Hi, we need a foldable quadcopter kit for schools, mapping groups and photographers who carry their aircraft to the field. X layout, 15 inch propellers, autonomous flight. Expect about 200 a year. It's a mid-priced product: cost matters, but not ahead of flying well. It should weigh 1,530 g without battery and carry 4 kg on top of that, battery included. Fully loaded, I want short-term thrust of at least 1.4 times the weight. Supply is 22.2 V nominal, with 1,440 W of lasting propulsion power. Each arm has to pass an 11 N m upward proof load at its fold.

With battery and camera off, it must fold by hand into a case 400 x 400 x 350 mm inside, with no tools and no loose parts. The open arms mustn't rattle. Packs are up to 170 x 70 x 60 mm with an XT90 plug, and people swap them in the field without tools. Leave at least 30 mm between a fitted pack and the ground. The camera and gimbal weigh up to 300 g, mount on four M3 screws at 45 x 20 mm, and need 12 V at up to 1 A. Dry weather only. We do any pressing and soldering; the buyer finishes the kit with hand tools.

We're a small aircraft and robotics workshop with printers, saws, lathes, a laser cutter, CNC mills, a router, a press brake and a small moulding press. Outside we can get castings, sheet metal, extrusions, springs, grinding, anodising, circuit boards and the usual catalogue parts.

**Design reasoning**

## What full load means for one arm

I expect about 1.66 kg empty, so take-off mass is 5.66 kg and each rotor hovers at 1.42 kg.

The fold sees more than hover. At an estimated 2.3 kg of full thrust, 22.6 N acts 222 mm from the hinge: 5.0 N m. The 11 N m proof is 2.2 times that.

For a hard landing I take 2 g on two feet: 5.66 x 9.81 x 2 / 2 = 56 N a leg.

## Which way the arms fold

| Choice | Result |
|---|---|
| Arms fold upward | Lift tries to fold them. With a latch 15 mm from the hinge, proof load puts 11,000 / 15 = 733 N on it. Rejected. |
| Arms swing level | Fits the case, but lift rocks the arm on its upright pin, so any play tilts the motor. Arms on one side must also pass each other. Rejected. |
| Arms fold down | Lift presses the arm onto a solid stop. The latch only keeps it from dropping. Chosen. |
| Rigid propellers | Set upright on a folded arm, a 381 mm propeller makes the package about 472 mm high. Rejected. |
| Folding blades | They lie back along the arms. Chosen. |

Folded, the aircraft is about 311 x 324 x 304 mm. The price is that the motors hang 115 mm below the feet, so it must be lifted to fold and can't stand on its feet folded.

Open, neighbouring rotors are about 510 mm apart, which leaves some 129 mm between discs. The arms rise 4 degrees.

## A fold that thrust closes

A milled bracket joins two decks 30 mm apart. The arm's forked tail turns between its cheeks on a 5 mm pin in bronze bushes. Lift presses the tail's heel onto a solid bar between the cheeks.

At proof, with contact at the heel's nearest edge, the heel force is 11,000 / 8.9 = 1,236 N. The hinge pin takes that plus about 50 N of lift in two shear planes. Around its M3 threads each has 12.3 mm²: 1,286 / 2 / 12.3 = 52 MPa in shear. Bending adds up to 643 x 4 / 10.4 = 247 MPa, if the forces act at mid-bush and mid-cheek, so the pin needs the proof test. Annealed 303 yields at about 240 MPa or less, so the hinge pin is 17-4 PH, from bar bought already hardened to about 1,000 MPa yield, which costs a little more.

The latch is a cross pin over a ledge sloping 5 degrees. The spring drives it up the wedge, taking up up-and-down play and wear. Friction above about 0.05 makes it self-locking. The spring gives about 5 N open and 8 N pulled. Either of two knobs works it, because its guide lies 24 mm inboard and prevents cocking. The same pin locks the folded arm, and nothing comes off.

## Arm stiffness, plain decks

The arm tube is 16 mm outside, 14 mm inside and 170 mm long. In 6061 aluminium, full thrust over the free 193.5 mm bends it 22.6 x 193.5³ / (3 x 69,000 x 1,331) = 0.6 mm. With some 165 g at the tip it rings near 76 Hz. Full-load hover turns at 6,400 x √(1.42 / 2.3) = 5,030 rpm, or 84 Hz, and lighter loads hover right on 76 Hz. That is still open: a stiffer tube must lift it above full thrust's 107 Hz. Phenolic tube, at about 8 GPa, would bend 5 mm. Carbon tube would save roughly 35 g over four arms, at a higher price.

The decks work mostly in their own plane. Proof moment becomes 11,000 / 32 = 344 N in each. Across a 28 mm tab, less two screw holes, that is 344 / 45 = 7.6 MPa. Tripled at the hole edges that is 23 MPa, and such laminate breaks at about 55 MPa or more. So 2 mm phenolic laminate is enough for that load. In a hard landing the legs also bend the lower deck, which needs a drop test. It insulates, lets radio through and routes cleanly. It is weaker and softer than carbon laminate, which I accept for cost.

Socket and motor mount are slit, so one cross bolt clamps each to the tube. Bolt-hole play can leave a motor about 0.7 degrees off upright, so it is set level before tightening.

## Rotor torque and blade pull

| Per rotor | Needed | Available |
|---|---|---|
| Hover, full load | 0.48 x 1.42 / 2.3 = 0.30 N m | 0.40 N m lasting, 16 A |
| Full thrust | 0.48 N m at 6,400 rpm | 0.60 N m peak, 24 A |

The bought 380 rpm/V motor drives directly; a reducer would only add mass. It is rated at 360 W, so four make 1,440 W. Full thrust draws about 77 A, more than the lasting rating. The flight controller therefore brings pack current back to 64 A within seconds. The 40 A speed controllers are limited to 24 A.

At 6,400 rpm an 11 g blade pulls about 0.011 x 0.09 x 670² = 445 N. A 5 mm steel pin carries it between hub and strap. The moulded root's strength round that pin has yet to be worked out and spin-tested. An O-ring supplies folding friction. The root can still be rocked about 1.6 degrees by hand; in flight its pull squares it up.

## Pack below, camera ahead

The pack hangs under the lower deck on its own plate, with two 400 mm straps. The largest pack needs a loop of about 2 x (70 + 65) = 270 mm. Rubber strips hold it clear of the screw heads. Their underside is 99 mm above ground, leaving 39 mm under a 60 mm pack.

The camera tray reaches forward from the deck, clear of pack and propellers. Legs splay 22 degrees and end in push-on feet.

## Making 200 sets

| Pieces | Material | Process and its demand |
|---|---|---|
| Four plates | Phenolic laminate | Routed; rounded inside corners |
| Leg tubes | Phenolic laminate | Sawn, jig-drilled |
| Arm tubes | 6061-T6 | Sawn, jig-drilled, anodised; cut ends stand clear of the socket floors |
| Brackets, motor mounts, hubs, hub straps | 6061-T6 | Milled; pocket corners suit a cutter |
| Arm sockets | 6061-T6 | Turned, then milled |
| Spacers, knobs | 6061-T6 | Turned |
| Hinge, latch and blade pins | Stainless 303; hinge pin 17-4 PH | Turned; hinge pin from hardened bar, then ground |
| Bushes | Phosphor bronze | Turned |
| Latch springs | Stainless 304 | Coiled from wire |
| Battery strips, thermal pad, mounting tapes | EPDM, silicone, foam | Laser-cut; flat shapes |
| Blades, two hands | PA6-GF30 | Moulded; 800 of each hand a year justify moulds for a repeatable twisted section |
| Leg mounts, feet, camera tray, regulator case, aerial holder | ABS | Printed; no tooling at this volume |
| Heat sink | 6063-T6 | Sawn from profile |
| Power and regulator boards | FR4 | Made as circuit boards |

Motors, speed controllers, flight controller, radio and satellite receivers, plugs, battery straps and fasteners are bought.

## Wires through a hinge

Three phase wires run under the hinge pin and inside the arm, so folding slackens them. Grommets guard both tube ends. Heavy leads lie flat on the power board, where 5.9 mm is free below the controller plate.

A regulator on the top deck supplies 5 V to the controller and 12 V to the camera. Its three plug types can't be interchanged. It is rated for 0.8 A and 1 A lasting: 4 + 12 = 16 W. At an assumed 90% efficiency, 16 / 0.9 - 16 = 1.8 W more turns to heat. At about 10 W/m²K in moving air, fins 6.5 mm high have 27 cm² and would run some 66 K above the air, too hot for the ABS case on a warm day. The fins are therefore 14.5 mm high: 1.8 / (10 x 0.0054) = 33 K. On the ground, in still air, I take half that cooling: 1.8 / (5 x 0.0054) = 67 K, again too hot for the case on a warm day. A long wait at full camera load remains a weak spot: before release the fins must grow, or the case be made of a plastic that stands over 100 °C.

Without a satellite receiver the controller couldn't navigate. One with a compass is taped to the nose of the top deck, about 66 mm from the nearest heavy lead, and has its own socket on the controller. It must be a CAN bus type, whose four wires suit the four-pole plug.

The motor branches have no fuses, since a blown fuse would drop the aircraft. The safety switch stops the motors, but only unplugging the pack isolates them.

## Building and opening it

We press in bushes, blade pins and camera inserts, solder leads and supply joints as groups. The buyer screws arms and legs to the lower deck, then fits the lower electronics, controller plate, camera tray, battery plate and flight controller. The top deck goes on after its plugs are connected; lead loops let it be held up for service. Only the satellite receiver's plug goes in afterwards, from above through the deck's opening, and it comes out before the deck is lifted. Propellers come last, after checking motor directions.

## Verdict against the brief

| Target | Verdict |
|---|---|
| 1,530 g empty | Missed: about 1,660 g estimated; aluminium arms are part of the excess. Even carbon tubes would leave about 95 g over: accept that and their price, or the whole excess? |
| 4 kg load | Strength to be tested, especially battery-plate sag and the lower deck at the legs |
| Thrust 1.4 times weight | 9.2 / 5.66 = 1.63 by estimate, for seconds; thrust to be tested |
| 22.2 V, 1,440 W | Motors rated for it, 4 x 360 W, but missed as set: the 64 A limit gives 64 x 22.2 = 1,421 W, electronics included. It must be set to about 66 A |
| 15 inch propellers, X layout | Met: 381 mm |
| Autonomous flight | Equipped for it: a flight controller, and a satellite receiver with compass to navigate by. The heavy leads' pull on the compass is to be tested at full thrust |
| 11 N m at fold | To be tested with the hardened pin; hinge-pin bending is the highest stress calculated |
| Case 400 x 400 x 350 mm | Met: about 311 x 324 x 304 mm |
| Tool-free folding, nothing loose | Met: about 8 N on a knob frees each arm, and every piece stays on |
| No arm rattle | Missed sideways: the wedge takes up play up and down, but 16 - 15.7 = 0.3 mm stays free between bush flanges and cheeks. A spring washer must fill it; wear to be tested |
| Pack size, XT90, quick swap | Met: 70 mm fits between leg mounts 82 mm apart, and 400 mm straps close the 270 mm loop by hand |
| 30 mm under pack | Met: 39 mm, and about 37 mm under its straps |
| Gimbal pattern and 300 g | Pattern met; arm tubes must be stiffened against the 76 Hz ringing, then vibration tested |
| Camera 12 V, 1 A | Rated for 1 A lasting; heating, 33 K by estimate in flight, to be tested at that load. Standing in still air it may reach 67 K, too hot for the case on a warm day: fins or case material must change, then to be tested too |
| Dry use | Suitable, but motor windings are open and bearings have only shields |
| Hand-tool completion | Met with our pressed and soldered groups |
| Mid-range cost | Not costed; parts, moulds and labour for 200 sets are still to be priced |

design.py (build123d, millimetres) builds the pieces and their assembly, and ends with product, the parts list, where each made piece names the folder of its shop programs. Its other words: bodies: what moves as one, the first standing still; joins: how the copies of a body hold; joints: a tree, each at 0 in the pose drawn; stops: copies that meet at the end of a range; springs: their two ends; cables: drawn only; order: each copy with the way it comes from, and how far; show: about six seconds of the product at work; carries: the load of its use; yearly: how many are made in a year; spec: the ratings, loads, sizes and flows of such a product; drives: what moves each axis; tools: tool points with their payload; balances: it walks, flies, swims or balances. Part 1 of 3:

FILE: design.py
"""Folding X quadcopter with 15 inch propellers. The nose points to -y."""
import math

from build123d import *


# ---- Threads and holes
CLEAR = {2: 2.2, 2.5: 2.7, 3: 3.2}  # ISO 273, fine
SNUG = {2.5: 2.55, 3: 3.05}  # the arm's cross bolts also set the motor upright
PITCH = {2: 0.4, 2.5: 0.45, 3: 0.5}
CAP_HEAD = {2: (3.8, 1.5), 2.5: (4.5, 2), 3: (5.5, 2.5)}  # ISO 4762: head, key
NUT = {2.5: (5, 2), 3: (5.5, 2.4)}  # ISO 4032: across flats, height
LEAD_IN = 0.3
DRILL_POINT = 118

# ---- Centre body
PLATE_T, PLATE_GAP = 2, 30
BELLY_Z = 114
DECK_Z = BELLY_Z + PLATE_T
ROOF_Z = DECK_Z + PLATE_GAP
TOP_Z = ROOF_Z + PLATE_T
PLATE_W, PLATE_L, PLATE_CORNER_R = 135, 222, 3
PLATE_SHOULDER = (59, 101)
TAB_W, TAB_ROOT, TAB_END = 28, 108, 130
OPENING_W, OPENING_Y = 42, (-36, 22)
SPACER_D, SPACER_L = 5.5, 10
SHELF_SIZE, SHELF_HOLES = (60, 100), (52, 92)  # controller plate
SHELF_WINDOW, SHELF_WINDOW_PITCH = (24, 26), 40
SHELF_Z = DECK_Z + SPACER_L
TRAY_SIZE, TRAY_HOLES = (78, 120), (66, 110)  # battery plate
TRAY_WINDOW, STRAP_SLOT, STRAP_PITCH = (34, 38), (4, 23), (62, 56)  # for 20 mm webbing
TRAY_NOTCH = (34, 7)  # lets a key reach the camera mount's screws
TRAY_Z = BELLY_Z - SPACER_L - PLATE_T
GRIP_PAD, GRIP_PAD_X = (12, 90, 3), 23  # two rubber strips hold the pack clear of the button heads
WEBBING_W, WEBBING_T, WEBBING_L = 20, 1.5, 400  # closes round the plate and a 6 cell pack
VENT_SIZE, VENT_Y = (24, 12), 38  # bottom plate
ARM_ANGLES = (225, 315, 45, 135)
ARM_NAMES = ("front left", "front right", "rear right", "rear left")

# ---- Folding joint: x outward and z upward from the pivot
PIVOT_R, PIVOT_H = 141.5, 13
DIHEDRAL = 4
FOLD = 90 + DIHEDRAL
POST_R, POST_PITCH, POST_W = 115.5, 21, 6.5
POST_X = tuple(POST_R + side * POST_PITCH / 2 - PIVOT_R for side in (-1, 1))
POST_TAP, POST_DRILL = 7, 8.5
CHEEK_GAP, CHEEK_T = 16, 5
CHEEK_OUT = CHEEK_GAP / 2 + CHEEK_T
CHEEK_TOP, CHEEK_FOOT, CHEEK_NOSE, CHEEK_R = 11.5, -10, 6.6, 2.2
LUG_Z = (-6, 8)
WINDOW_X, WINDOW_Z = (-28.5, -18.5), (-6, 2.5)
SOCKET_D, AXIS_H = 19, 2  # the tube's axis lies above the pivot
BAR_TOP, BAR_FRONT = -10.6, AXIS_H - SOCKET_D / 2  # the shoulder that carries the lift
BRIDGE_X, BRIDGE_T, BRIDGE_W, BRIDGE_Z = -36.5, 4.5, 10, 3.5  # seats the spring and guides the latch, far enough inboard that one knob can't cock it
POCKET_R, POCKET_ENDS = 3.2, (-48, 14)
BRACKET_POCKETS = [  # from x, to x, from z, to z
    (*POCKET_ENDS, CHEEK_TOP, PLATE_GAP - PIVOT_H),
    (BRIDGE_X, POCKET_ENDS[1], BAR_TOP, CHEEK_TOP),
    (POCKET_ENDS[0], POST_X[1] - POST_W / 2, -PIVOT_H, BRIDGE_Z),
    (BAR_FRONT, POCKET_ENDS[1], -PIVOT_H, BAR_TOP),
]
LATCH_X, LATCH_Z, LATCH_D = -15, 7, 5
LATCH_TRAVEL = 5.5  # each way: inward it frees the arm; outward it takes up the wedge, or locks the folded arm
LATCH_PLAY, LATCH_EDGE = 0.2, 0.3  # slot, ledge and guide are greased
SLOT_Z = LATCH_Z - LATCH_PLAY / 2  # the wedge holds the pin against the slot's roof
LATCH_L = 2 * CHEEK_OUT + 2.5
LATCH_FLAT, LATCH_FLAT_W, LATCH_TAP, LATCH_DRILL = 1.8, 5, 6, 7.5
GUIDE_D, GUIDE_L, GUIDE_THREAD, GUIDE_THREAD_L, GUIDE_HEAD = 3, 30, 2, 4, (5, 2)  # a shoulder screw
GUIDE_Z = LATCH_Z - LATCH_PLAY / 4
SPRING_WIRE, SPRING_D, SPRING_COILS, SPRING_FREE = 0.5, 4.5, 16, 29  # 2 N folded, 5 N open, 8 N pulled
SPRING_L = LATCH_X - LATCH_FLAT - BRIDGE_X
KNOB_D, KNOB_L, KNOB_PILOT, KNOB_RECESS, KNOB_RECESS_D, KNOB_EDGE = 9.5, 6.5, 1, 2.5, 5.5, 0.6
PIVOT_D, PIVOT_PLAY, PIVOT_TAP, PIVOT_DRILL = 5, 0.04, 7, 8.5  # one pin through both cheeks
PIVOT_SEAT_D, PIVOT_SEAT_DEPTH = 6.5, 0.8
PIVOT_L = 2 * (CHEEK_OUT - PIVOT_SEAT_DEPTH)
PRESS = 0.03  # interference of the pivot bushes and the blade pins
BUSH_D, BUSH_L, BUSH_EDGE, BUSH_FLANGE_D, BUSH_FLANGE_T, BUSH_END_PLAY = 7, 3, 0.2, 9, 0.5, 0.15
TAIL_W = CHEEK_GAP - 2 * (BUSH_FLANGE_T + BUSH_END_PLAY)

# ---- Arm: x along the tube from the pivot
TUBE_D, TUBE_BORE, TUBE_PLAY = 16, 14, 0.05
ARM_TUBE_L, TUBE_HOLE = 170, 5
SOCKET_X, SOCKET_SEAT = (7.5, 28.5), 11.5
TUBE_END_ROOM = 0.5  # the cross bolts place the tube; its sawn ends stay clear of the floors of socket and mount
SOCKET_FLOOR = SOCKET_SEAT - TUBE_END_ROOM
COLLAR_D, COLLAR_L, COLLAR_RAMP = 20, 2.5, 1
SOCKET_WINDOW, SOCKET_WINDOW_X = (11, 4.4), 18.5
SOCKET_FLAT, SOCKET_FLAT_L = 9.1, 6
THROAT_D, THROAT_X, TAIL_GAP = 13.8, 7, 8.4  # the way of the wires
GROMMET_D, GROMMET_BORE, GROMMET_L = 14, 12, 4
TAIL_HEEL, TAIL_TIP, TAIL_NOSE, TAIL_LEDGE, TAIL_R = -14, -18, 1.5, -9, 3.5
TAIL_ROOT, TAIL_H, TAIL_BAR = 5, 8.6, 29  # where the round body ends, the prongs' half height, and the bar that holds them
TOOTH = (-8.9, -6)  # the root of the heel's front face, which the latch pin passes under when the arm is folded
LEDGE_SLOPE = 5  # a self-locking wedge under the latch pin takes up play and wear
CLAMP_SLIT, MOUNT_SLIT_L = 1.5, 15  # socket and mount are slit, so that the cross bolts draw them onto the tube
BLOCK_X, BLOCK_AF, BLOCK_L = 169, 21, 19.5
BLOCK_BEVEL = BLOCK_AF / 2 * (1 - math.tan(math.pi / 8))
BEVEL_RUN_OUT = 0.5
MOTOR_X = 222
MOUNT_DEPTH = SOCKET_SEAT + ARM_TUBE_L - BLOCK_X
MOUNT_FLOOR = MOUNT_DEPTH + TUBE_END_ROOM
MOUNT_MOTOR_X = MOTOR_X - BLOCK_X
TONGUE_TOP, TONGUE_T, TONGUE_R = 5.5, 5, 17.5
ROOT_L, ROOT_T = 11, 8
SCALLOP_R, SCALLOP_AT = 5, 18
TONGUE_HOLE, SEAT_D, SEAT_DEPTH = 9, 6, 2
GROOVE_L, GROOVE_W, GROOVE_DEPTH, GROOVE_R = 10, 11, 5.3, 1.6  # a bullet plug passes

# ---- Motor: z from its base
MOTOR_D, MOTOR_H, MOTOR_PCD = 44, 21, 25
MOTOR_FLOOR, MOTOR_FOOT_D, MOTOR_SKIRT = 3.2, 38, 4.8
MOTOR_VENT, MOTOR_VENT_Z = (21, 2), 2.7
BAND_Z = (5.3, 16.6)
BELL_RIM, BELL_HUB_D, SPOKES, SPOKE_W = 1.4, 17, 6, 3
YOKE_T, MAGNET_T, AIR_GAP, POLES = 0.8, 1, 0.2, 24
STATOR_D = MOTOR_D - 2 * (YOKE_T + MAGNET_T + AIR_GAP)
STATOR_Z, SLOTS, TOOTH_W, STATOR_YOKE_D = (6.8, 14.8), 18, 2, 23
COIL_R, COIL_W, COIL_OVER = (12, 18.4), 4, 2
SHAFT_D, SHAFT_PILOT, STEM_D = 4, 3.5, 12
BEARING_D, BEARING_RING_D, BEARING_W, BEARING_Z = 9, 5.6, 4, (1.5, 12)  # size 684
CLIP_D, CLIP_GROOVE, CLIP_T = 7, 3.2, 0.6  # DIN 6799
LEAD_X, LEAD_Z, LEAD_NOTCH = -16, 2.3, 8

# ---- Propeller: z from the top of the bell
PROP_D, BLADE_PIVOTS, HUB_SCREWS = 381, 50, 12
ROTOR_ANGLES = (-40, 35, -25, 46)
BLADE_ANGLES = (-2, 1, 7, 2, 0, -2, -7, 6)
HUB_T, HUB_END_T, HUB_D, HUB_END_D, HUB_TAPER_X = 4, 3, 19, 12, 21
STRAP_T, STRAP_W, BOSS_H, BOSS_D = 2, 7, 2, 6.4
BOSS_SLOPE = math.tan(math.radians(30))
BOSS_FOOT_D = BOSS_D + 2 * BOSS_H * BOSS_SLOPE
CROWN_D, CROWN_H = 7.4, 1.5
WASHER_D, WASHER_BORE, WASHER_T = 10, 5.3, 1
BLADE_ROOT_T, BLADE_SEAT = 5, 2  # the root's thickness, and how far it reaches under the blade's middle
BLADE_PIN_D, BLADE_PLAY, ROOT_PLAY = 5, 0.2, 0.3  # the root lies between washer and strap with this end play
RING_CORD, RING_GAP, RING_SEAT_D = 1.5, 1.2, 9.2  # an O-ring sunk in the strap, squeezed by a fifth, gives the blade its friction
STRAP_Z = HUB_T + WASHER_T + BLADE_ROOT_T + ROOT_PLAY
BLADE_PIN_L = STRAP_Z + STRAP_T - (HUB_T - HUB_END_T)  # pressed through the hub from below, and piloted in the strap
BLADE_PIN_HEAD, BLADE_PIN_TAP, BLADE_PIN_DRILL = (7.5, 0.8), 7, 8.5
LOW_HEAD_H, LOW_HEAD_KEY, BLADE_SCREW_L = 2, 2, 8  # DIN 7984
BLADE_L = (PROP_D - BLADE_PIVOTS) / 2
BLADE_BACK, BLADE_FORWARD = 100.5, 148  # a folded blade meets the bell or a hub screw
# Along the blade from its pivot: x, leading edge y and z, width, pitch angle, thickness, edge land, camber
BLADE_FLARE = [
    (3, 5, 0, 10, 0, 3.9, 3.8, 0),
    (7, 5.6, 0, 11.2, 0, 3.9, 3.7, 0),
    (11, 6.8, 0.4, 15.4, 6, 3.9, 2.7, 0.1),
    (15, 8.2, 0.9, 24, 13.5, 3.7, 1.5, 0.6),
    (19, 9.4, 1.3, 32.5, 16, 3.5, 1, 1),
    (23, 10, 1.5, 36.3, 16.5, 3.2, 0.8, 1.2),
    (27, 10.2, 1.5, 37, 16.5, 3, 0.8, 1.2),
]
BLADE_SPAN = [
    BLADE_FLARE[-1],
    (54, 9.6, 0.9, 33.6, 15.6, 2.6, 0.8, 1.1),
    (81, 8.6, 0.3, 29.4, 14.1, 2.2, 0.8, 0.9),
    (108, 7.4, -0.1, 24.6, 12.3, 1.9, 0.8, 0.7),
    (135, 6, -0.4, 19.3, 10.2, 1.6, 0.8, 0.5),
    (162, 4.4, -0.6, 13.6, 8, 1.2, 0.8, 0.3),
]
BLADE_TIP = [BLADE_SPAN[-1], (BLADE_L, 0, -1.2, 8, 8, 1.1, 0.8, 0.2)]
BLADE_PARTS = (BLADE_FLARE, BLADE_SPAN, BLADE_TIP)
CHORD_STEPS = (0, 0.04, 0.12, 0.3, 0.55, 0.8, 1)

# ---- Legs
LEG_X, LEG_Y, LEG_SPLAY, LEG_TUBE_L = 52, 82, 22, 100
LEG_SEAT, SLEEVE_L, SLEEVE_D, SLEEVE_PLAY, LEG_BOLT_AT = 8, 24, 20.5, 0.3, 16
FLANGE_W, FLANGE_L, FLANGE_T, FLANGE_SCREWS, FLANGE_SHIFT = 23.6, 39, 4, 29, 0.7
FLANGE_EDGE = 12.3  # cut flat toward the plate's edge
LEG_LEAD_IN, SPOT_D, SPOT_DEPTH = 0.5, 7, 0.6
SPIGOT_L, SLIT_W = 13, 1  # the bolt draws the slit sleeve onto the tube, and the tube onto the spigot
FOOT_L = 30
FOOT_PLAY, FOOT_LEDGE = 0.2, 0.3
FOOT_WALL, FOOT_RIB_W = 1.2, 2  # the thin cup goes oval between four ribs to let the barbs pass
LEG_TUBE_HOLE = LEG_BOLT_AT - LEG_SEAT
BARB_H, BARB_R, BARB_AT = 0.3, 2.2, 0.9  # two half domes catch in the tube's lower hole, and a twist frees them
LEG_L = (BELLY_Z - SLEEVE_D / 2) / math.cos(math.radians(LEG_SPLAY))  # to the centre of the foot's dome
FOOT_SEAT = LEG_L - LEG_SEAT - LEG_TUBE_L

# ---- Camera mount
CAMERA_W, CAMERA_NOSE, CAMERA_SHOULDER, CAMERA_BACK, CAMERA_BACK_W = 72, -168, -92, -51, 38
CAMERA_T, CAMERA_EDGE_T, CAMERA_R = 4, 2.5, 5
CAMERA_SCREWS, CAMERA_SCREW_Y = 25, -57
GIMBAL_HOLES, GIMBAL_Y, GIMBAL_BOSS_D, GIMBAL_BOSS_H = (45, 20), -128, 8, 3
INSERT_D, INSERT_L, INSERT_HOLE = 4, 4, 5.5  # M3 heat-set inserts
CAMERA_PLUG_SIZE, CAMERA_EAR_T = (7, 12, 5), 1.6  # the socket lies beside the tray, under an ear and above the gimbal's seats
CAMERA_PLUG_AT = (-(CAMERA_W + CAMERA_PLUG_SIZE[0]) / 2, -139)
CAMERA_PLUG_Z = DECK_Z + CAMERA_T - CAMERA_EAR_T

# ---- Electrics
TAPE_T, SMALL_TAPE, LARGE_TAPE, PAD_R = 1, (30, 18), (40, 84), 2
CARRIER_SIZE = (44, 94, 15)
CARRIER_Z = SHELF_Z + PLATE_T + TAPE_T
CUBE_W, CUBE_H, CUBE_R, CUBE_EDGE = 38, 21, 3, 1.5
CUBE_Z = CARRIER_Z + CARRIER_SIZE[2]
USB_SIZE = (1.85, 6.9, 3.5)  # micro USB type B socket
USB_CAP_SIZE, USB_AT = (6.5, 11, 3), (8, 16.5)
PLUG_SIZE, PLUG_IN, PLUG_PITCH, PLUGS = (3, 7.6, 11), 5, 5, 7
PLUG_GRIP, BULLET_PIN = 0.04, 3.5
POWER_PORT, SATELLITE_PORT = (-4, -28), (8, -28)
ESC_SIZE, ESC_R, BULLET_PITCH, BULLET_D, BULLET_L, BULLET_Z = (38, 21, 7.5), 61, 5.5, 4.6, 5, 4.5
BOARD_T = 1.6
PDB_W, PDB_CORNER, PDB_HOLES, PDB_LIFT = 56, 5, 30.5, 2.5
PDB_PAD_R, PDB_PAD_PITCH, PDB_MAIN, PDB_FEED = 27.5, 13, (5.5, 22), (24, 3)
PDB_MAIN_LAND, PDB_BRANCH_LAND = (11, 7), (8, 4.4)  # the heavy leads are soldered flat on these
PDB_MAIN_D, PDB_BRANCH_D = 3, 2  # a plated hole, filled with solder, ties each land to all layers
INLET_Y, INLET_SIZE, INLET_SCREWS, XT90_SIZE = 82, (22, 22, 11), 30, (21, 16, 10)
XT90_PITCH, XT90_PIN = 11, 4.5
RECEIVER_X, RECEIVER_H = -52, 6
SATELLITE_Y, SATELLITE_SIZE = -86, (32, 32, 12)  # on the nose of the top plate, where its compass is clear of the heavy leads
COAX_HOLE, COAX_HOLE_D = (RECEIVER_X, 23), 5
AERIAL_AT, AERIAL_SPLAY, AERIAL_DROP = (6, 90), 45, 5
AERIAL_TUBE, AERIAL_PLAY, AERIAL_SEAT, AERIAL_BLOCK = (3, 2, 80), 0.2, 3, (7, 14, 8.4)
SWITCH_X, SWITCH_D, SWITCH_L = 42.5, 8, 11
CASE_SIZE, CASE_Y, CASE_WALL, CASE_R, CASE_EDGE = (40, 80, 28), 66, 2, 2, 0.5
EAR_PITCH, EAR_Y, EAR_D, EAR_T = (54, 52), -4, 9, 3
CASE_NOTCH, CASE_NOTCH_Y = (8, 7), -19.5
FINS, FIN_T, FIN_PITCH, FIN_H, SINK_L, SINK_Y = 7, 1.2, 3.6, 14.5, 24, 17
SINK_W, SINK_T, SINK_PLAY = 30, 3, 0.6
THERMAL_T, THERMAL_GAP = 2, 1.6  # the board squeezes the pad by a fifth
FINS_W = (FINS - 1) * FIN_PITCH + FIN_T
REGULATOR_SIZE, REGULATOR_HOLES, CASE_BOSS_D, CASE_PILOT, CASE_PILOT_L = (34, 74), (27, 67), 5.5, 1.7, 5.8
REGULATOR_Z = CASE_SIZE[2] - CASE_WALL - SINK_T - THERMAL_GAP
# Three families of plug, none of which mates with another: y on the board, pitch, size. Header and plug are one block
REGULATOR_PLUGS = {"in": (3.5, 3.96, (7.9, 8.5, 16.5)), "12 V": (11.5, 2, (5.9, 4.5, 8)), "5 V": (19.5, 2.5, (7.5, 6.4, 11))}  # JST VH, PH and XA
VH_HOLE = 1.7
FEED_HOLE, FEED_HOLE_Y = (30, 40), 56  # fingers reach the plugs through it
LINK_AT, LINK_SIZE = (-26, 17), (7.4, 13, 5.8)

BASE = (Align.CENTER, Align.CENTER, Align.MIN)
HANG = (Align.CENTER, Align.CENTER, Align.MAX)


def turned(x, y, angle):
    c, s = math.cos(math.radians(angle)), math.sin(math.radians(angle))
    return x * c - y * s, x * s + y * c


def grid(pitch, at=(0, 0)):
    return [(at[0] + i * pitch[0] / 2, at[1] + j * pitch[1] / 2) for j in (-1, 1) for i in (-1, 1)]


def point_depth(d):
    return d / 2 / math.tan(math.radians(DRILL_POINT / 2))


def tapped_profile(d, tap, drill):
    """Half section of a blind tapped hole, from its mouth downward."""
    core = d - PITCH[d]
    return [(0, 0), (d / 2, 0), (d / 2, -tap), (core / 2, -tap), (core / 2, -drill), (0, -drill - point_depth(core))]


def revolved(points):
    """A body of revolution about Z from its half section (radius, height)."""
    with BuildPart(mode=Mode.PRIVATE) as body:
        with BuildSketch(Plane.XZ) as section:
            Polygon(*points, align=None)
        revolve(section.sketch, Axis.Z)
    return body.part


def near(vertices, points):
    return [v for v in vertices if any(math.dist((v.X, v.Y), p) < 0.01 for p in points)]


POST_HOLES = [turned(x, y, a) for a in ARM_ANGLES for x, y in grid((POST_PITCH, POST_PITCH), (POST_R, 0))]
LEG_HOLES = [(x, y + side * FLANGE_SCREWS / 2) for x, y in grid((2 * LEG_X, 2 * LEG_Y)) for side in (-1, 1)]
CAMERA_HOLES = [(side * CAMERA_SCREWS / 2, CAMERA_SCREW_Y) for side in (-1, 1)]
INLET_HOLES = [(side * INLET_SCREWS / 2, INLET_Y) for side in (-1, 1)]
EAR_HOLES = grid(EAR_PITCH, (0, CASE_Y + EAR_Y))
MOTOR_HOLES = [turned(MOTOR_PCD / 2, 0, a) for a in (45, 135, 225, 315)]
BELL_HOLES = [(0, side * HUB_SCREWS / 2) for side in (-1, 1)]
PIVOT_HOLES = [(side * BLADE_PIVOTS / 2, 0) for side in (1, -1)]
BOTTOM_M3_HOLES = LEG_HOLES + CAMERA_HOLES + INLET_HOLES + grid(SHELF_HOLES) + grid(TRAY_HOLES) + grid((PDB_HOLES, PDB_HOLES))
MAIN_PADS = [(side * PDB_MAIN[0], PDB_MAIN[1]) for side in (-1, 1)]
BRANCH_PADS = [turned(PDB_PAD_R, side * PDB_PAD_PITCH / 2, a) for a in ARM_ANGLES for side in (-1, 1)]
GIMBAL_BOSSES = grid(GIMBAL_HOLES, (0, GIMBAL_Y))
AERIAL_AXES = [Pos(side * AERIAL_AT[0], AERIAL_AT[1], -AERIAL_DROP) * Rot(0, 0, -side * AERIAL_SPLAY) * Rot(-90, 0, 0) for side in (-1, 1)]
PLUG_X = [(k - (PLUGS - 1) / 2) * PLUG_PITCH for k in range(PLUGS)]


# ---------------------------------------------------------------- centre body
def plate_outline():
    waist = (PLATE_W / 2, PLATE_W / 2 - TAB_W / math.sqrt(2))
    corner = [waist, turned(TAB_END, -TAB_W / 2, 45), turned(TAB_END, TAB_W / 2, 45), turned(TAB_ROOT, TAB_W / 2, 45), PLATE_SHOULDER]
    with BuildSketch(mode=Mode.PRIVATE) as outline:
        with BuildLine():
            Polyline(*[(x, -y) for x, y in corner[::-1]], *corner)
            mirror(about=Plane.YZ)
            for end in (-1, 1):
                ThreePointArc((PLATE_SHOULDER[0], end * PLATE_SHOULDER[1]), (0, end * PLATE_L / 2), (-PLATE_SHOULDER[0], end * PLATE_SHOULDER[1]))
        make_face()
        fillet(outline.vertices(), PLATE_CORNER_R)
    return outline.sketch


def make_top_plate():
    with BuildPart() as plate:
        with BuildSketch():
            add(plate_outline())
            with Locations((0, sum(OPENING_Y) / 2)):
                RectangleRounded(OPENING_W, OPENING_Y[1] - OPENING_Y[0], PLATE_CORNER_R, mode=Mode.SUBTRACT)
            with Locations((0, FEED_HOLE_Y)):
                RectangleRounded(*FEED_HOLE, PLATE_CORNER_R, mode=Mode.SUBTRACT)
            for holes, d in ((POST_HOLES, CLEAR[2.5]), (EAR_HOLES, CLEAR[3]), ([(SWITCH_X, 0)], SWITCH_D + 0.2)):
                with Locations(*holes):
                    Circle(d / 2, mode=Mode.SUBTRACT)
        extrude(amount=PLATE_T)
    return plate.part


def make_bottom_plate():
    with BuildPart() as plate:
        with BuildSketch():
            add(plate_outline())
            with Locations((0, VENT_Y), (0, -VENT_Y)):
                RectangleRounded(*VENT_SIZE, PLATE_CORNER_R, mode=Mode.SUBTRACT)
            for holes, d in ((POST_HOLES, CLEAR[2.5]), (BOTTOM_M3_HOLES, CLEAR[3]), ([COAX_HOLE], COAX_HOLE_D)):
                with Locations(*holes):
                    Circle(d / 2, mode=Mode.SUBTRACT)
        extrude(amount=PLATE_T)
    return plate.part


def make_controller_plate():
    with BuildPart() as plate:
        with BuildSketch():
            RectangleRounded(*SHELF_SIZE, (SHELF_SIZE[0] - SHELF_HOLES[0]) / 2)
            with GridLocations(0, SHELF_WINDOW_PITCH, 1, 2):
                RectangleRounded(*SHELF_WINDOW, PLATE_CORNER_R, mode=Mode.SUBTRACT)
            with Locations(*grid(SHELF_HOLES)):
                Circle(CLEAR[3] / 2, mode=Mode.SUBTRACT)
        extrude(amount=PLATE_T)
    return plate.part


def make_battery_plate():
    with BuildPart() as plate:
        with BuildSketch() as plan:
            RectangleRounded(*TRAY_SIZE, (TRAY_SIZE[1] - TRAY_HOLES[1]) / 2)
            with GridLocations(0, TRAY_SIZE[1], 1, 2):
                RectangleRounded(TRAY_NOTCH[0], 2 * TRAY_NOTCH[1], PLATE_CORNER_R, mode=Mode.SUBTRACT)
            fillet(near(plan.vertices(), grid((TRAY_NOTCH[0], TRAY_SIZE[1]))), PLATE_CORNER_R)
            with GridLocations(0, STRAP_PITCH[1], 1, 2):
                RectangleRounded(*TRAY_WINDOW, 2 * PLATE_CORNER_R, mode=Mode.SUBTRACT)
            with Locations(*grid(STRAP_PITCH)):
                SlotOverall(STRAP_SLOT[1], STRAP_SLOT[0], rotation=90, mode=Mode.SUBTRACT)
            with Locations(*grid(TRAY_HOLES)):
                Circle(CLEAR[3] / 2, mode=Mode.SUBTRACT)
        extrude(amount=PLATE_T)
    return plate.part


def make_battery_pad():
    return make_block(GRIP_PAD, PAD_R)


def make_battery_strap():
    """Closed round the empty plate and its pads; buckle and spare length are left off"""
    high = PLATE_T + GRIP_PAD[2]
    with BuildPart() as strap:
        with BuildSketch(Plane.XZ):
            with Locations((0, PLATE_T - high / 2)):
                RectangleRounded(STRAP_PITCH[0] + WEBBING_T, high + 2 * WEBBING_T, 1 + WEBBING_T)
                RectangleRounded(STRAP_PITCH[0] - WEBBING_T, high, 1, mode=Mode.SUBTRACT)
        extrude(amount=WEBBING_W / 2, both=True)
    return strap.part


def make_spacer():
    with BuildPart() as spacer:
        Cylinder(SPACER_D / 2, SPACER_L, align=BASE)
        chamfer(spacer.edges().filter_by(GeomType.CIRCLE), LEAD_IN)
        Hole(3 / 2)
    return spacer.part


def make_camera_mount():
    half = [(CAMERA_BACK_W / 2, CAMERA_BACK), (CAMERA_W / 2, CAMERA_SHOULDER), (CAMERA_W / 2, CAMERA_NOSE)]
    taper = GIMBAL_Y - GIMBAL_HOLES[1] / 2 - GIMBAL_BOSS_D
    with BuildPart() as mount:
        with BuildSketch() as plan:
            Polygon(*[(-x, y) for x, y in half], *half[::-1], align=None)
            fillet(plan.vertices(), CAMERA_R)
            with Locations(*CAMERA_HOLES):
                Circle(CLEAR[3] / 2, mode=Mode.SUBTRACT)
        extrude(amount=CAMERA_T)
        with BuildSketch(Plane.YZ):
            Polygon((CAMERA_NOSE, 0), (taper, 0), (CAMERA_NOSE, CAMERA_T - CAMERA_EDGE_T), align=None)
        extrude(amount=CAMERA_W, both=True, mode=Mode.SUBTRACT)
        with Locations((*CAMERA_PLUG_AT, CAMERA_T)):
            Box(*CAMERA_PLUG_SIZE[:2], CAMERA_EAR_T, align=HANG)
        with Locations(*GIMBAL_BOSSES):
            Cylinder(GIMBAL_BOSS_D / 2, GIMBAL_BOSS_H, align=HANG)
        with Locations(*[(x, y, -GIMBAL_BOSS_H) for x, y in GIMBAL_BOSSES]):
            Cylinder(INSERT_D / 2, INSERT_HOLE, align=BASE, mode=Mode.SUBTRACT)
    return mount.part


# ---------------------------------------------------------------- folding joint
def make_joint_bracket():
    low, high = -PIVOT_H, PLATE_GAP - PIVOT_H
    (back, web), (post_in, post_out) = [(x - POST_W / 2, x + POST_W / 2) for x in POST_X]
    hollows = [(web + 1, CHEEK_FOOT), (post_in - 1, CHEEK_FOOT), (BAR_FRONT, -CHEEK_NOSE), (post_out, CHEEK_TOP), (post_in, CHEEK_TOP), (web, CHEEK_TOP), (web, LUG_Z[1]), (web, LUG_Z[0])]
    blind = revolved(tapped_profile(2.5, POST_TAP, POST_DRILL))
    with BuildPart() as bracket:
        with BuildSketch(Plane.XZ) as cheek:
            Polygon((back, low), (web + 1, low), hollows[0], hollows[1], (post_in - 1, low), (BAR_FRONT, low), hollows[2], (CHEEK_NOSE, -CHEEK_NOSE), (CHEEK_NOSE, CHEEK_TOP),
                    hollows[3], (post_out, high), (post_in, high), hollows[4], hollows[5], (web, high), (back, high), (back, LUG_Z[1]), hollows[6], hollows[7], (back, LUG_Z[0]), align=None)
            fillet(near(cheek.vertices(), hollows + [(CHEEK_NOSE, CHEEK_TOP)]), CHEEK_R)
            fillet(near(cheek.vertices(), [(CHEEK_NOSE, -CHEEK_NOSE)]), CHEEK_NOSE)
            with Locations((sum(WINDOW_X) / 2, sum(WINDOW_Z) / 2)):
                RectangleRounded(WINDOW_X[1] - WINDOW_X[0], WINDOW_Z[1] - WINDOW_Z[0], CHEEK_R, mode=Mode.SUBTRACT)
            with Locations((LATCH_X, SLOT_Z)):
                SlotCenterToCenter(2 * LATCH_TRAVEL, LATCH_D, mode=Mode.SUBTRACT)
            Circle(PIVOT_D / 2, mode=Mode.SUBTRACT)
        extrude(amount=CHEEK_OUT, both=True)
        with Locations((BRIDGE_X, 0, BRIDGE_Z)):
            Box(BRIDGE_T, BRIDGE_W, CHEEK_TOP - BRIDGE_Z, align=(Align.MAX, Align.CENTER, Align.MIN))
        # Between the cheeks only the stop bar and the spring's bridge stand.
        for x0, x1, z0, z1 in BRACKET_POCKETS:
            with BuildSketch(Plane.XY.offset(z0)):
                with Locations(((x0 + x1) / 2, 0)):
                    RectangleRounded(x1 - x0, CHEEK_GAP, POCKET_R)
            extrude(amount=z1 - z0, mode=Mode.SUBTRACT)
        with Locations(Plane.YZ.offset(BRIDGE_X - BRIDGE_T / 2)):
            with Locations((0, GUIDE_Z)):
                Cylinder(CLEAR[GUIDE_D] / 2, 2 * BRIDGE_T, mode=Mode.SUBTRACT)
        for y in (-POST_PITCH / 2, POST_PITCH / 2):
            with Locations((POST_X[0], y, 0)):
                Cylinder(2.5 / 2, 2 * high, mode=Mode.SUBTRACT)
            with Locations((POST_X[1], y, LATCH_Z)):
                Cylinder(2.5 / 2, high - LATCH_Z, align=BASE, mode=Mode.SUBTRACT)
            with Locations(Location((POST_X[1], y, low), (180, 0, 0))):
                add(blind, mode=Mode.SUBTRACT)
        with Locations(Plane.XZ.offset(CHEEK_OUT), Plane.XZ.offset(-CHEEK_OUT)):
            Cylinder(PIVOT_SEAT_D / 2, 2 * PIVOT_SEAT_DEPTH, mode=Mode.SUBTRACT)
    return bracket.part


def tail_point(x, z):
    """A place in the open joint, in the socket's own x and z."""
    u, w = turned(x, z, -DIHEDRAL)
    return u, w - AXIS_H


def ledge(x):
    """Height of the tail's ledge, which is tangent to the latch pin."""
    slope = math.radians(LEDGE_SLOPE)
    return LATCH_Z - (LATCH_D - LATCH_PLAY) / 2 / math.cos(slope) + (x - LATCH_X) * math.tan(slope)


def tail_profile():
    """The socket from the side: ledge, ramp, heel and tooth of the tail, the seats of the cross bolt, and the window."""
    tip, end, free = ledge(TAIL_TIP), SOCKET_X[1] + 1, COLLAR_D / 2 + 0.5
    hollows = [(TAIL_ROOT, TAIL_H), tail_point(TAIL_LEDGE, ledge(TAIL_LEDGE)), tail_point(*TOOTH), (TAIL_ROOT, -TAIL_H)]
    with BuildSketch(mode=Mode.PRIVATE) as side:
        Polygon((TAIL_ROOT + TAIL_R, -free), (end, -free), (end, free), (TAIL_ROOT + TAIL_R, free), hollows[0], (-TAIL_R, TAIL_H), hollows[1],
                tail_point(TAIL_TIP, tip), tail_point(TAIL_TIP, tip - TAIL_NOSE), tail_point(TAIL_HEEL, BAR_TOP), tail_point(TOOTH[0], BAR_TOP), *hollows[2:], align=None)
        fillet(near(side.vertices(), hollows), TAIL_R)
        with Locations(*[(SOCKET_SEAT + TUBE_HOLE, way * (SOCKET_FLAT + TAIL_R + 1)) for way in (-1, 1)]):
            RectangleRounded(SOCKET_FLAT_L + 2 * TAIL_R, 2 * TAIL_R + 2, TAIL_R, mode=Mode.SUBTRACT)
        with Locations((SOCKET_WINDOW_X, 0)):
            SlotOverall(*SOCKET_WINDOW, mode=Mode.SUBTRACT)
    return side.sketch


def make_arm_socket():
    r, bore, (start, end) = SOCKET_D / 2, (TUBE_D + TUBE_PLAY) / 2, SOCKET_X
    with BuildPart() as socket:
        with BuildSketch():
            Polygon((TAIL_TIP, 0), (THROAT_X, 0), (THROAT_X, THROAT_D / 2), (SOCKET_FLOOR, THROAT_D / 2), (SOCKET_FLOOR, bore), (end - LEAD_IN, bore), (end, bore + LEAD_IN),
                    (end, COLLAR_D / 2 - LEAD_IN), (end - LEAD_IN, COLLAR_D / 2), (end - COLLAR_L, COLLAR_D / 2), (end - COLLAR_L - COLLAR_RAMP, r),
                    (TAIL_ROOT, r), (TAIL_ROOT, TAIL_BAR / 2), (TAIL_TIP, TAIL_BAR / 2), align=None)
        revolve(axis=Axis.X)
        with BuildSketch(Plane.YZ.offset(start)):
            Rectangle(2 * SOCKET_D, 2 * SOCKET_D)
            Rectangle(TAIL_W, 2 * SOCKET_D, mode=Mode.SUBTRACT)
            Rectangle(TAIL_GAP, 2 * SOCKET_D)
        extrude(amount=TAIL_TIP - start, mode=Mode.SUBTRACT)
        extrude(Plane.XZ * tail_profile(), amount=COLLAR_D, both=True, mode=Mode.INTERSECT)
        with Locations((SOCKET_WINDOW_X, 0, 0)):
            Box(end - SOCKET_WINDOW_X, COLLAR_D, CLAMP_SLIT, align=(Align.MIN, Align.MAX, Align.CENTER), mode=Mode.SUBTRACT)
        with Locations(Location((0, 0, -AXIS_H), (90, 0, 0))):
            Hole(BUSH_D / 2)
        with Locations((SOCKET_SEAT + TUBE_HOLE, 0, 0)):
            Hole(SNUG[2.5] / 2)
    return socket.part


def make_pivot_bush():
    """Pressed into a prong; its flange looks down and is the thrust face."""
    r, bore, flange = (BUSH_D + PRESS) / 2, PIVOT_D / 2, BUSH_FLANGE_D / 2
    with BuildPart() as bush:
        with BuildSketch(Plane.XZ):
            Polygon((bore, -BUSH_FLANGE_T), (flange - BUSH_EDGE, -BUSH_FLANGE_T), (flange, BUSH_EDGE - BUSH_FLANGE_T), (flange, 0), (r, 0), (r, BUSH_L - BUSH_EDGE), (r - BUSH_EDGE, BUSH_L), (bore, BUSH_L), align=None)
        revolve(axis=Axis.Z)
    return bush.part


def make_pivot_pin():
    blind = revolved(tapped_profile(3, PIVOT_TAP, PIVOT_DRILL))
    with BuildPart() as pin:
        Cylinder((PIVOT_D - PIVOT_PLAY) / 2, PIVOT_L)
        chamfer(pin.edges().filter_by(GeomType.CIRCLE), LEAD_IN)
        with Locations(Location((0, 0, PIVOT_L / 2)), Location((0, 0, -PIVOT_L / 2), (180, 0, 0))):
            add(blind, mode=Mode.SUBTRACT)
    return pin.part


def make_latch_pin():
    blind = revolved(tapped_profile(2, LATCH_TAP, LATCH_DRILL))
    with BuildPart() as pin:
        Cylinder((LATCH_D - LATCH_PLAY) / 2, LATCH_L)
        chamfer(pin.edges().filter_by(GeomType.CIRCLE), LATCH_EDGE)
        with Locations(Location((0, 0, LATCH_L / 2)), Location((0, 0, -LATCH_L / 2), (180, 0, 0))):
            add(blind, mode=Mode.SUBTRACT)
        with Locations((-LATCH_FLAT, 0, 0)):
            Box(LATCH_D, LATCH_D, LATCH_FLAT_W, align=(Align.MAX, Align.CENTER, Align.CENTER), mode=Mode.SUBTRACT)
        with Locations(Plane.YZ):
            Hole(GUIDE_THREAD / 2)
    return pin.part


def make_latch_knob():
    r, floor = KNOB_D / 2, KNOB_L - KNOB_RECESS
    with BuildPart() as knob:
        with BuildSketch(Plane.XZ):
            Polygon((LATCH_D / 2, 0), (r - LEAD_IN, 0), (r, LEAD_IN), (r, KNOB_L - KNOB_EDGE), (r - KNOB_EDGE, KNOB_L), (KNOB_RECESS_D / 2, KNOB_L), (KNOB_RECESS_D / 2, floor),
                    (CLEAR[2] / 2, floor), (CLEAR[2] / 2, KNOB_PILOT), (LATCH_D / 2, KNOB_PILOT), align=None)
        revolve(axis=Axis.Z)
    return knob.part


def make_ring(outside, bore, length):
    with BuildPart() as ring:
        Cylinder(outside / 2, length, align=BASE)
        Hole(bore / 2)
    return ring.part


def make_latch_spring():
    return make_ring(SPRING_D, SPRING_D - 2 * SPRING_WIRE, SPRING_L)


def make_grommet():
    return make_ring(GROMMET_D, GROMMET_BORE, GROMMET_L)


def make_spring_guide():
    """A shoulder screw; the shoulder's end is the origin."""
    head, height = GUIDE_HEAD
    with BuildPart() as screw:
        Cylinder(GUIDE_D / 2, GUIDE_L, align=BASE)
        Cylinder(GUIDE_THREAD / 2, GUIDE_THREAD_L, align=HANG)
        chamfer(screw.edges().group_by(Axis.Z)[0], 0.12 * GUIDE_THREAD)
        with Locations((0, 0, GUIDE_L)):
            Cylinder(head / 2, height, align=BASE)
        with BuildSketch(Plane.XY.offset(GUIDE_L + height)):
            RegularPolygon(LOW_HEAD_KEY / 2, 6, major_radius=False)
        extrude(amount=-0.8 * height, mode=Mode.SUBTRACT)
    return screw.part


# ---------------------------------------------------------------- arm
def make_arm_tube():
    with BuildPart() as tube:
        with BuildSketch(Plane.YZ):
            Circle(TUBE_D / 2)
            Circle(TUBE_BORE / 2, mode=Mode.SUBTRACT)
        extrude(amount=ARM_TUBE_L)
        with Locations((TUBE_HOLE, 0, 0)):
            Hole(SNUG[2.5] / 2)
        with Locations(Location((ARM_TUBE_L - TUBE_HOLE, 0, 0), (90, 0, 0))):
            Hole(SNUG[3] / 2)
    return tube.part


def make_motor_mount():
    bore, under = (TUBE_D + TUBE_PLAY) / 2, TONGUE_TOP - TONGUE_T
    screws = [(MOUNT_MOTOR_X + x, y) for x, y in MOTOR_HOLES]
    with BuildPart() as mount:
        with BuildSketch(Plane.YZ):
            RegularPolygon(BLOCK_AF / 2, 8, major_radius=False, rotation=22.5)
        extrude(amount=BLOCK_L)
        with BuildSketch():
            Polygon((0, 0), (BLOCK_L, 0), (BLOCK_L, THROAT_D / 2), (MOUNT_FLOOR, THROAT_D / 2), (MOUNT_FLOOR, bore), (LEAD_IN, bore), (0, bore + LEAD_IN), align=None)
        revolve(axis=Axis.X, mode=Mode.SUBTRACT)
        # The tongue: a neck, and four ears under the motor's 25 mm bolt circle.
        with BuildSketch(Plane.XY.offset(under)) as plan:
            with Locations((BLOCK_L, 0)):
                Rectangle(MOUNT_MOTOR_X - BLOCK_L, BLOCK_AF, align=(Align.MIN, Align.CENTER))
            with Locations((MOUNT_MOTOR_X, 0)):
                Circle(TONGUE_R)
                with PolarLocations(SCALLOP_AT, 3, -90, 270):
                    Circle(SCALLOP_R, mode=Mode.SUBTRACT)
            fillet([v for v in plan.vertices() if v.X > BLOCK_L + 1 and abs(abs(v.Y) - BLOCK_AF / 2) < 0.01], SCALLOP_R)
            with Locations((MOUNT_MOTOR_X, 0)):
                Circle(TONGUE_HOLE / 2, mode=Mode.SUBTRACT)
            with Locations(*screws):
                Circle(CLEAR[3] / 2, mode=Mode.SUBTRACT)
        extrude(amount=TONGUE_T)
        with Locations(*[(BLOCK_L, side * (BLOCK_AF / 2 + BEVEL_RUN_OUT), BLOCK_AF / 2 - BLOCK_BEVEL - BEVEL_RUN_OUT) for side in (-1, 1)]):
            Cone(0, TONGUE_T, TONGUE_T, align=BASE, mode=Mode.SUBTRACT)
        with Locations((BLOCK_L, 0, under)):
            Box(ROOT_L, BLOCK_AF, ROOT_T - TONGUE_T, align=(Align.MIN, Align.CENTER, Align.MAX))
        with Locations(*[(x, y, under) for x, y in screws]):
            Cylinder(SEAT_D / 2, SEAT_DEPTH, align=BASE, mode=Mode.SUBTRACT)
        # The groove that takes the motor's leads into the tube.
        with BuildSketch(Plane.XY.offset(TONGUE_TOP)):
            with Locations((BLOCK_L + GROOVE_L / 2, 0)):
                RectangleRounded(GROOVE_L, GROOVE_W, GROOVE_R)
        extrude(amount=-GROOVE_DEPTH, mode=Mode.SUBTRACT)
        with BuildSketch():
            SlotOverall(2 * MOUNT_SLIT_L, CLAMP_SLIT)
        extrude(amount=-BLOCK_AF, mode=Mode.SUBTRACT)
        with Locations(Location((MOUNT_DEPTH - TUBE_HOLE, 0, 0), (90, 0, 0))):
            Hole(SNUG[3] / 2)
    return mount.part


# ---------------------------------------------------------------- motor, a bought unit
def make_motor_base():
    r, top = MOTOR_D / 2 - 0.3, BEARING_Z[1] + BEARING_W
    seats = (BEARING_Z[0] + BEARING_W, BEARING_Z[1])
    with BuildPart() as base:
        with BuildSketch(Plane.XZ):
            Polygon((BEARING_D / 2, 0), (MOTOR_FOOT_D / 2, 0), (r - 1, 1.2), (r, MOTOR_SKIRT), (r - 1.2, MOTOR_SKIRT), (r - 2.2, 1.6), (MOTOR_PCD / 2 + 3.5, 1.6), (MOTOR_PCD / 2 + 3, MOTOR_FLOOR),
                    (STEM_D / 2 + 1, MOTOR_FLOOR), (STEM_D / 2 + 1, STATOR_Z[0]), (STEM_D / 2, STATOR_Z[0]), (STEM_D / 2, top), (BEARING_D / 2, top), (BEARING_D / 2, seats[1]),
                    (BEARING_D / 2 - 0.5, seats[1]), (BEARING_D / 2 - 0.5, seats[0]), (BEARING_D / 2, seats[0]), align=None)
        revolve(axis=Axis.Z)
        with BuildSketch(*[Plane(Rot(0, 0, a) * Plane.YZ.offset(MOTOR_PCD / 2 + 4).location) for a in (0, 90, 180, 270)]):
            with Locations((0, MOTOR_VENT_Z)):
                SlotOverall(*MOTOR_VENT)
        extrude(amount=MOTOR_D / 4, mode=Mode.SUBTRACT)
        with Locations((LEAD_X + 3, 0, 0.8)):
            Box(MOTOR_D / 4, LEAD_NOTCH, MOTOR_SKIRT, align=(Align.MAX, Align.CENTER, Align.MIN), mode=Mode.SUBTRACT)
        with Locations((-MOTOR_FOOT_D / 2 + 2, 0, 0)):
            Box(MOTOR_D / 4, LEAD_NOTCH, 1, align=(Align.MAX, Align.CENTER, Align.MIN), mode=Mode.SUBTRACT)
        with Locations(*MOTOR_HOLES):
            Hole(3 / 2)
    return base.part


def make_stator():
    with BuildPart() as stator:
        with BuildSketch(Plane.XY.offset(STATOR_Z[0])):
            Circle(STATOR_D / 2)
            Circle(STATOR_D / 2 - 1.2, mode=Mode.SUBTRACT)
            with PolarLocations(STATOR_D / 2, SLOTS, 180 / SLOTS):
                Rectangle(4, 1.6, mode=Mode.SUBTRACT)
            with PolarLocations(STATOR_YOKE_D / 2 - 1, SLOTS):
                Rectangle((STATOR_D - STATOR_YOKE_D) / 2 + 0.5, TOOTH_W, align=(Align.MIN, Align.CENTER))
            Circle(STATOR_YOKE_D / 2)
            Circle(STEM_D / 2, mode=Mode.SUBTRACT)
            with PolarLocations((STATOR_YOKE_D + STEM_D) / 4 - 0.2, SPOKES):
                Circle(1.4, mode=Mode.SUBTRACT)
        extrude(amount=STATOR_Z[1] - STATOR_Z[0])
    return stator.part


def make_winding():
    high, low = STATOR_Z[1] - STATOR_Z[0], STATOR_Z[0] - COIL_OVER
    with BuildPart() as coil:
        with BuildSketch(Plane.YZ.offset(COIL_R[0])):
            with Locations((0, sum(STATOR_Z) / 2)):
                RectangleRounded(COIL_W, high + 2 * COIL_OVER, COIL_W / 2 - 0.4)
                Rectangle(TOOTH_W, high, mode=Mode.SUBTRACT)
        extrude(amount=COIL_R[1] - COIL_R[0])
    with BuildPart() as winding:
        with PolarLocations(0, SLOTS):
            add(coil.part)
        with BuildSketch(Plane.XY.offset(low - 0.8)):
            Circle(-LEAD_X - 0.5)
            Circle(-LEAD_X - 2.5, mode=Mode.SUBTRACT)
        extrude(amount=1.2)
        with Locations((LEAD_X, 0, LEAD_Z - 1.3)):
            Box(2, LEAD_NOTCH - 0.6, low - LEAD_Z + 0.9, align=(Align.MIN, Align.CENTER, Align.MIN))
    return winding.part


def make_rotor_ring():
    with BuildPart() as ring:
        with BuildSketch(Plane.XY.offset(BAND_Z[0])):
            Circle(MOTOR_D / 2)
            Circle(MOTOR_D / 2 - YOKE_T, mode=Mode.SUBTRACT)
        extrude(amount=BAND_Z[1] - BAND_Z[0])
    return ring.part


def make_magnets():
    r = MOTOR_D / 2 - YOKE_T
    with BuildPart() as magnets:
        with BuildSketch(Plane.XY.offset(STATOR_Z[0] - 0.5)):
            Circle(r)
            Circle(r - MAGNET_T, mode=Mode.SUBTRACT)
            with PolarLocations(r - MAGNET_T, POLES):
                Rectangle(1.4 * MAGNET_T, 1, mode=Mode.SUBTRACT)
        extrude(amount=STATOR_Z[1] - STATOR_Z[0] + 1)
    return magnets.part


def make_bell():
    r, rim, hub = MOTOR_D / 2, BAND_Z[1] + BELL_RIM, BELL_HUB_D / 2
    inner = r - YOKE_T - MAGNET_T
    with BuildPart() as bell:
        with BuildSketch(Plane.XZ):
            Polygon((SHAFT_D / 2, MOTOR_H), (hub - 0.5, MOTOR_H), (hub, MOTOR_H - 1.4), (r - 1.2, rim), (r, rim - 0.6), (r, BAND_Z[1]), (r - YOKE_T, BAND_Z[1]), (r - YOKE_T, BAND_Z[1] - 1),
                    (inner, BAND_Z[1] - 1), (inner - 0.6, BAND_Z[1] + 0.4), (hub, rim), (hub - 0.5, BAND_Z[1] + 0.2), (BEARING_RING_D / 2, BAND_Z[1] + 0.2),
                    (BEARING_RING_D / 2, BEARING_Z[1] + BEARING_W), (SHAFT_D / 2, BEARING_Z[1] + BEARING_W), align=None)
        revolve(axis=Axis.Z)
        with BuildSketch(Plane.XY.offset(MOTOR_H)) as windows:
            Circle(inner - 1)
            Circle(hub + 1, mode=Mode.SUBTRACT)
            with PolarLocations(r / 2, SPOKES):
                Rectangle(r, SPOKE_W, mode=Mode.SUBTRACT)
            fillet(windows.vertices(), 1.5)
        extrude(amount=BAND_Z[1] - MOTOR_H, mode=Mode.SUBTRACT)
        with Locations(*BELL_HOLES):
            Hole(2.5 / 2)
    return bell.part


def make_motor_shaft():
    with BuildPart() as shaft:
        with Locations((0, 0, 0.2)):
            Cylinder(SHAFT_D / 2, MOTOR_H - 0.2, align=BASE)
        with Locations((0, 0, MOTOR_H)):
            Cylinder((SHAFT_D - PIVOT_PLAY) / 2, SHAFT_PILOT, align=BASE)
        chamfer(shaft.edges().group_by(Axis.Z)[-1], LEAD_IN)
        with BuildSketch(Plane.XY.offset(BEARING_Z[0])):
            Circle(SHAFT_D)
            Circle(CLIP_GROOVE / 2, mode=Mode.SUBTRACT)
        extrude(amount=-CLIP_T, mode=Mode.SUBTRACT)
    return shaft.part


def make_shaft_clip():
    with BuildPart() as clip:
        with BuildSketch(Plane.XY.offset(BEARING_Z[0])):
            Circle(CLIP_D / 2)
            Circle(CLIP_GROOVE / 2, mode=Mode.SUBTRACT)
            Rectangle(CLIP_D, CLIP_GROOVE - 0.5, align=(Align.MIN, Align.CENTER), mode=Mode.SUBTRACT)
        extrude(amount=-CLIP_T)
    return clip.part


def make_outer_ring():
    with BuildPart() as ring:
        Cylinder(BEARING_D / 2, BEARING_W, align=BASE)
        Hole(BEARING_RING_D / 2 + 0.05)
        with Locations((0, 0, 0), (0, 0, BEARING_W)):
            Cylinder(BEARING_D / 2 - 0.8, 0.6, mode=Mode.SUBTRACT)
    return ring.part

# ---------------------------------------------------------------- propeller
def make_hub():
    with BuildPart() as hub:
        with BuildSketch() as plan:
            SlotCenterToCenter(BLADE_PIVOTS, HUB_END_D)
            Circle(HUB_D / 2)
            fillet([v for v in plan.vertices() if abs(v.X) < HUB_D / 2], HUB_D)
            with Locations(*BELL_HOLES):
                Circle(CLEAR[2.5] / 2, mode=Mode.SUBTRACT)
            with Locations(*PIVOT_HOLES):
                Circle(BLADE_PIN_D / 2, mode=Mode.SUBTRACT)
        extrude(amount=HUB_T)
        with Locations((0, 0, HUB_T)):
            Cone(CROWN_D / 2, CROWN_D / 2 - CROWN_H * BOSS_SLOPE, CROWN_H, align=BASE)
        Hole(SHAFT_D / 2)
        chamfer([e for e in hub.edges().group_by(Axis.Z)[0].filter_by(GeomType.CIRCLE) if e.radius == SHAFT_D / 2], LEAD_IN)
        with BuildSketch(Plane.XZ):
            Polygon((HUB_D / 2, 0), (BLADE_PIVOTS, 0), (BLADE_PIVOTS, HUB_T - HUB_END_T), (HUB_TAPER_X, HUB_T - HUB_END_T), align=None)
            mirror(about=Plane.YZ)
        extrude(amount=HUB_D, both=True, mode=Mode.SUBTRACT)
    return hub.part


def make_hub_strap():
    with BuildPart() as strap:
        with BuildSketch() as plan:
            Rectangle(BLADE_PIVOTS, STRAP_W)
            with Locations(*PIVOT_HOLES):
                Circle(HUB_END_D / 2)
            fillet([v for v in plan.vertices() if abs(abs(v.Y) - STRAP_W / 2) < 0.01], HUB_END_D / 2)
        extrude(amount=STRAP_T)
        with Locations(*[(x, y, STRAP_T) for x, y in PIVOT_HOLES]):
            Cone(BOSS_FOOT_D / 2, BOSS_D / 2, BOSS_H, align=BASE)
        with Locations(*PIVOT_HOLES):
            Hole(CLEAR[3] / 2)
            Cylinder(BLADE_PIN_D / 2, STRAP_T, align=BASE, mode=Mode.SUBTRACT)
            Cylinder(RING_SEAT_D / 2, RING_GAP - ROOT_PLAY, align=BASE, mode=Mode.SUBTRACT)
    return strap.part


def blade_line(row, face):
    """Points from the leading to the trailing edge. face: 1 upper, -1 lower, 0 the mean line."""
    x, y, z, width, pitch, thick, land, camber = row
    fullness = lambda f: math.sqrt(f) * (1 - f) * 1.5 * math.sqrt(3)
    return [Vector(x, f * width - y, z - f * width * math.tan(math.radians(pitch)) + 4 * camber * f * (1 - f) + face * (land + (thick - land) * fullness(f)) / 2) for f in CHORD_STEPS]


def blade_spline(points):
    return Edge.make_spline(points, parameters=[math.sqrt(f) for f in CHORD_STEPS])


def blade_section(row):
    upper, lower = blade_line(row, 1), blade_line(row, -1)
    return Face(Wire([blade_spline(upper), Edge.make_line(upper[-1], lower[-1]), blade_spline(lower), Edge.make_line(lower[0], upper[0])]))


def make_cw_blade():
    """Turns clockwise, seen from above. Blades are weighed, and paired within 0.1 g."""
    with BuildPart() as blade:
        with Locations((0, 0, -BLADE_SEAT)):
            Cylinder(HUB_END_D / 2, BLADE_ROOT_T, rotation=(0, 0, 180), align=BASE)
        for rows in BLADE_PARTS:
            loft([blade_section(row) for row in rows], clean=False)
        with Locations((0, 0, -BLADE_SEAT)):
            Cylinder((BLADE_PIN_D + BLADE_PLAY) / 2, BLADE_ROOT_T, align=BASE, mode=Mode.SUBTRACT)
    return blade.part


def make_ccw_blade():
    clockwise = make_cw_blade()
    with BuildPart() as blade:
        mirror(clockwise, about=Plane.XZ)
    return blade.part


def make_friction_ring():
    with BuildPart() as ring:
        Torus((BLADE_PIN_D + RING_CORD) / 2, RING_CORD / 2)
    return ring.part


def make_blade_pin():
    """The head's upper face is the origin. The pin carries the blade's pull; the screw only clamps the strap to its end."""
    (head, height), seat, r = BLADE_PIN_HEAD, (BLADE_PIN_D + PRESS) / 2, (BLADE_PIN_D - PIVOT_PLAY) / 2
    blind = revolved(tapped_profile(3, BLADE_PIN_TAP, BLADE_PIN_DRILL))
    with BuildPart() as pin:
        with BuildSketch(Plane.XZ):
            Polygon((0, -height), (head / 2, -height), (head / 2, 0), (seat, 0), (seat, HUB_END_T - BUSH_EDGE), (r, HUB_END_T), (r, BLADE_PIN_L - BUSH_EDGE), (r - BUSH_EDGE, BLADE_PIN_L), (0, BLADE_PIN_L), align=None)
        revolve(axis=Axis.Z)
        with Locations((0, 0, BLADE_PIN_L)):
            add(blind, mode=Mode.SUBTRACT)
    return pin.part


def make_blade_screw():
    with BuildPart() as screw:
        Cylinder(CAP_HEAD[3][0] / 2, LOW_HEAD_H, align=BASE)
        Cylinder(3 / 2, BLADE_SCREW_L, align=HANG)
        chamfer(screw.edges().group_by(Axis.Z)[0], LEAD_IN)
        with BuildSketch(Plane.XY.offset(LOW_HEAD_H)):
            RegularPolygon(LOW_HEAD_KEY / 2, 6, major_radius=False)
        extrude(amount=-0.8 * LOW_HEAD_H, mode=Mode.SUBTRACT)
    return screw.part


# ---------------------------------------------------------------- legs
LEG_AXIS = Rot(0, 180 - LEG_SPLAY, 0)


def make_leg_mount():
    bore, spigot = (TUBE_D + SLEEVE_PLAY) / 2, (TUBE_BORE - SLEEVE_PLAY) / 2
    with BuildPart() as mount:
        with Locations(LEG_AXIS * Pos(0, 0, -FLANGE_T - 1)):
            Cylinder(SLEEVE_D / 2, SLEEVE_L + FLANGE_T + 1, align=BASE)
        split(bisect_by=Plane.XY.offset(-FLANGE_T), keep=Keep.BOTTOM)
        with BuildSketch():
            with Locations((FLANGE_SHIFT, 0)):
                SlotOverall(FLANGE_L, FLANGE_W, rotation=90)
            with Locations((FLANGE_EDGE, 0)):
                Rectangle(FLANGE_W, FLANGE_L, align=(Align.MIN, Align.CENTER), mode=Mode.SUBTRACT)
            with GridLocations(0, FLANGE_SCREWS, 1, 2):
                Circle(CLEAR[3] / 2, mode=Mode.SUBTRACT)
        extrude(amount=-FLANGE_T)
        with Locations(LEG_AXIS * Pos(0, 0, LEG_SEAT)):
            Cylinder(bore, SLEEVE_L, align=BASE, mode=Mode.SUBTRACT)
        with Locations(LEG_AXIS * Pos(0, 0, SLEEVE_L - LEG_LEAD_IN)):
            Cone(bore, bore + LEG_LEAD_IN, LEG_LEAD_IN, align=BASE, mode=Mode.SUBTRACT)
        with Locations(LEG_AXIS * Pos(0, 0, LEG_SEAT)):
            Box(SLEEVE_D / 2, SLIT_W, SLEEVE_L, align=(Align.MAX, Align.CENTER, Align.MIN), mode=Mode.SUBTRACT)
            add(revolved([(0, 0), (spigot, 0), (spigot, SPIGOT_L - LEG_LEAD_IN), (spigot - LEG_LEAD_IN, SPIGOT_L), (0, SPIGOT_L)]))
        with Locations(*[(0, side * FLANGE_SCREWS / 2, -FLANGE_T) for side in (-1, 1)]):
            Cylinder(SPOT_D / 2, SPOT_DEPTH, align=BASE, mode=Mode.SUBTRACT)
        with Locations(LEG_AXIS * Location((0, 0, LEG_BOLT_AT), (90, 0, 0))):
            Hole(CLEAR[3] / 2)
            with Locations((0, 0, SLEEVE_D / 2), (0, 0, -SLEEVE_D / 2)):
                Cylinder(SPOT_D / 2, 2 * SPOT_DEPTH, mode=Mode.SUBTRACT)
    return mount.part


def make_leg_tube():
    with BuildPart() as tube:
        Cylinder(TUBE_D / 2, LEG_TUBE_L, align=BASE)
        Hole(TUBE_BORE / 2)
        with Locations(*[Location((0, 0, z), (90, 0, 0)) for z in (LEG_TUBE_HOLE, LEG_TUBE_L - LEG_TUBE_HOLE)]):
            Hole(CLEAR[3] / 2)
    return tube.part
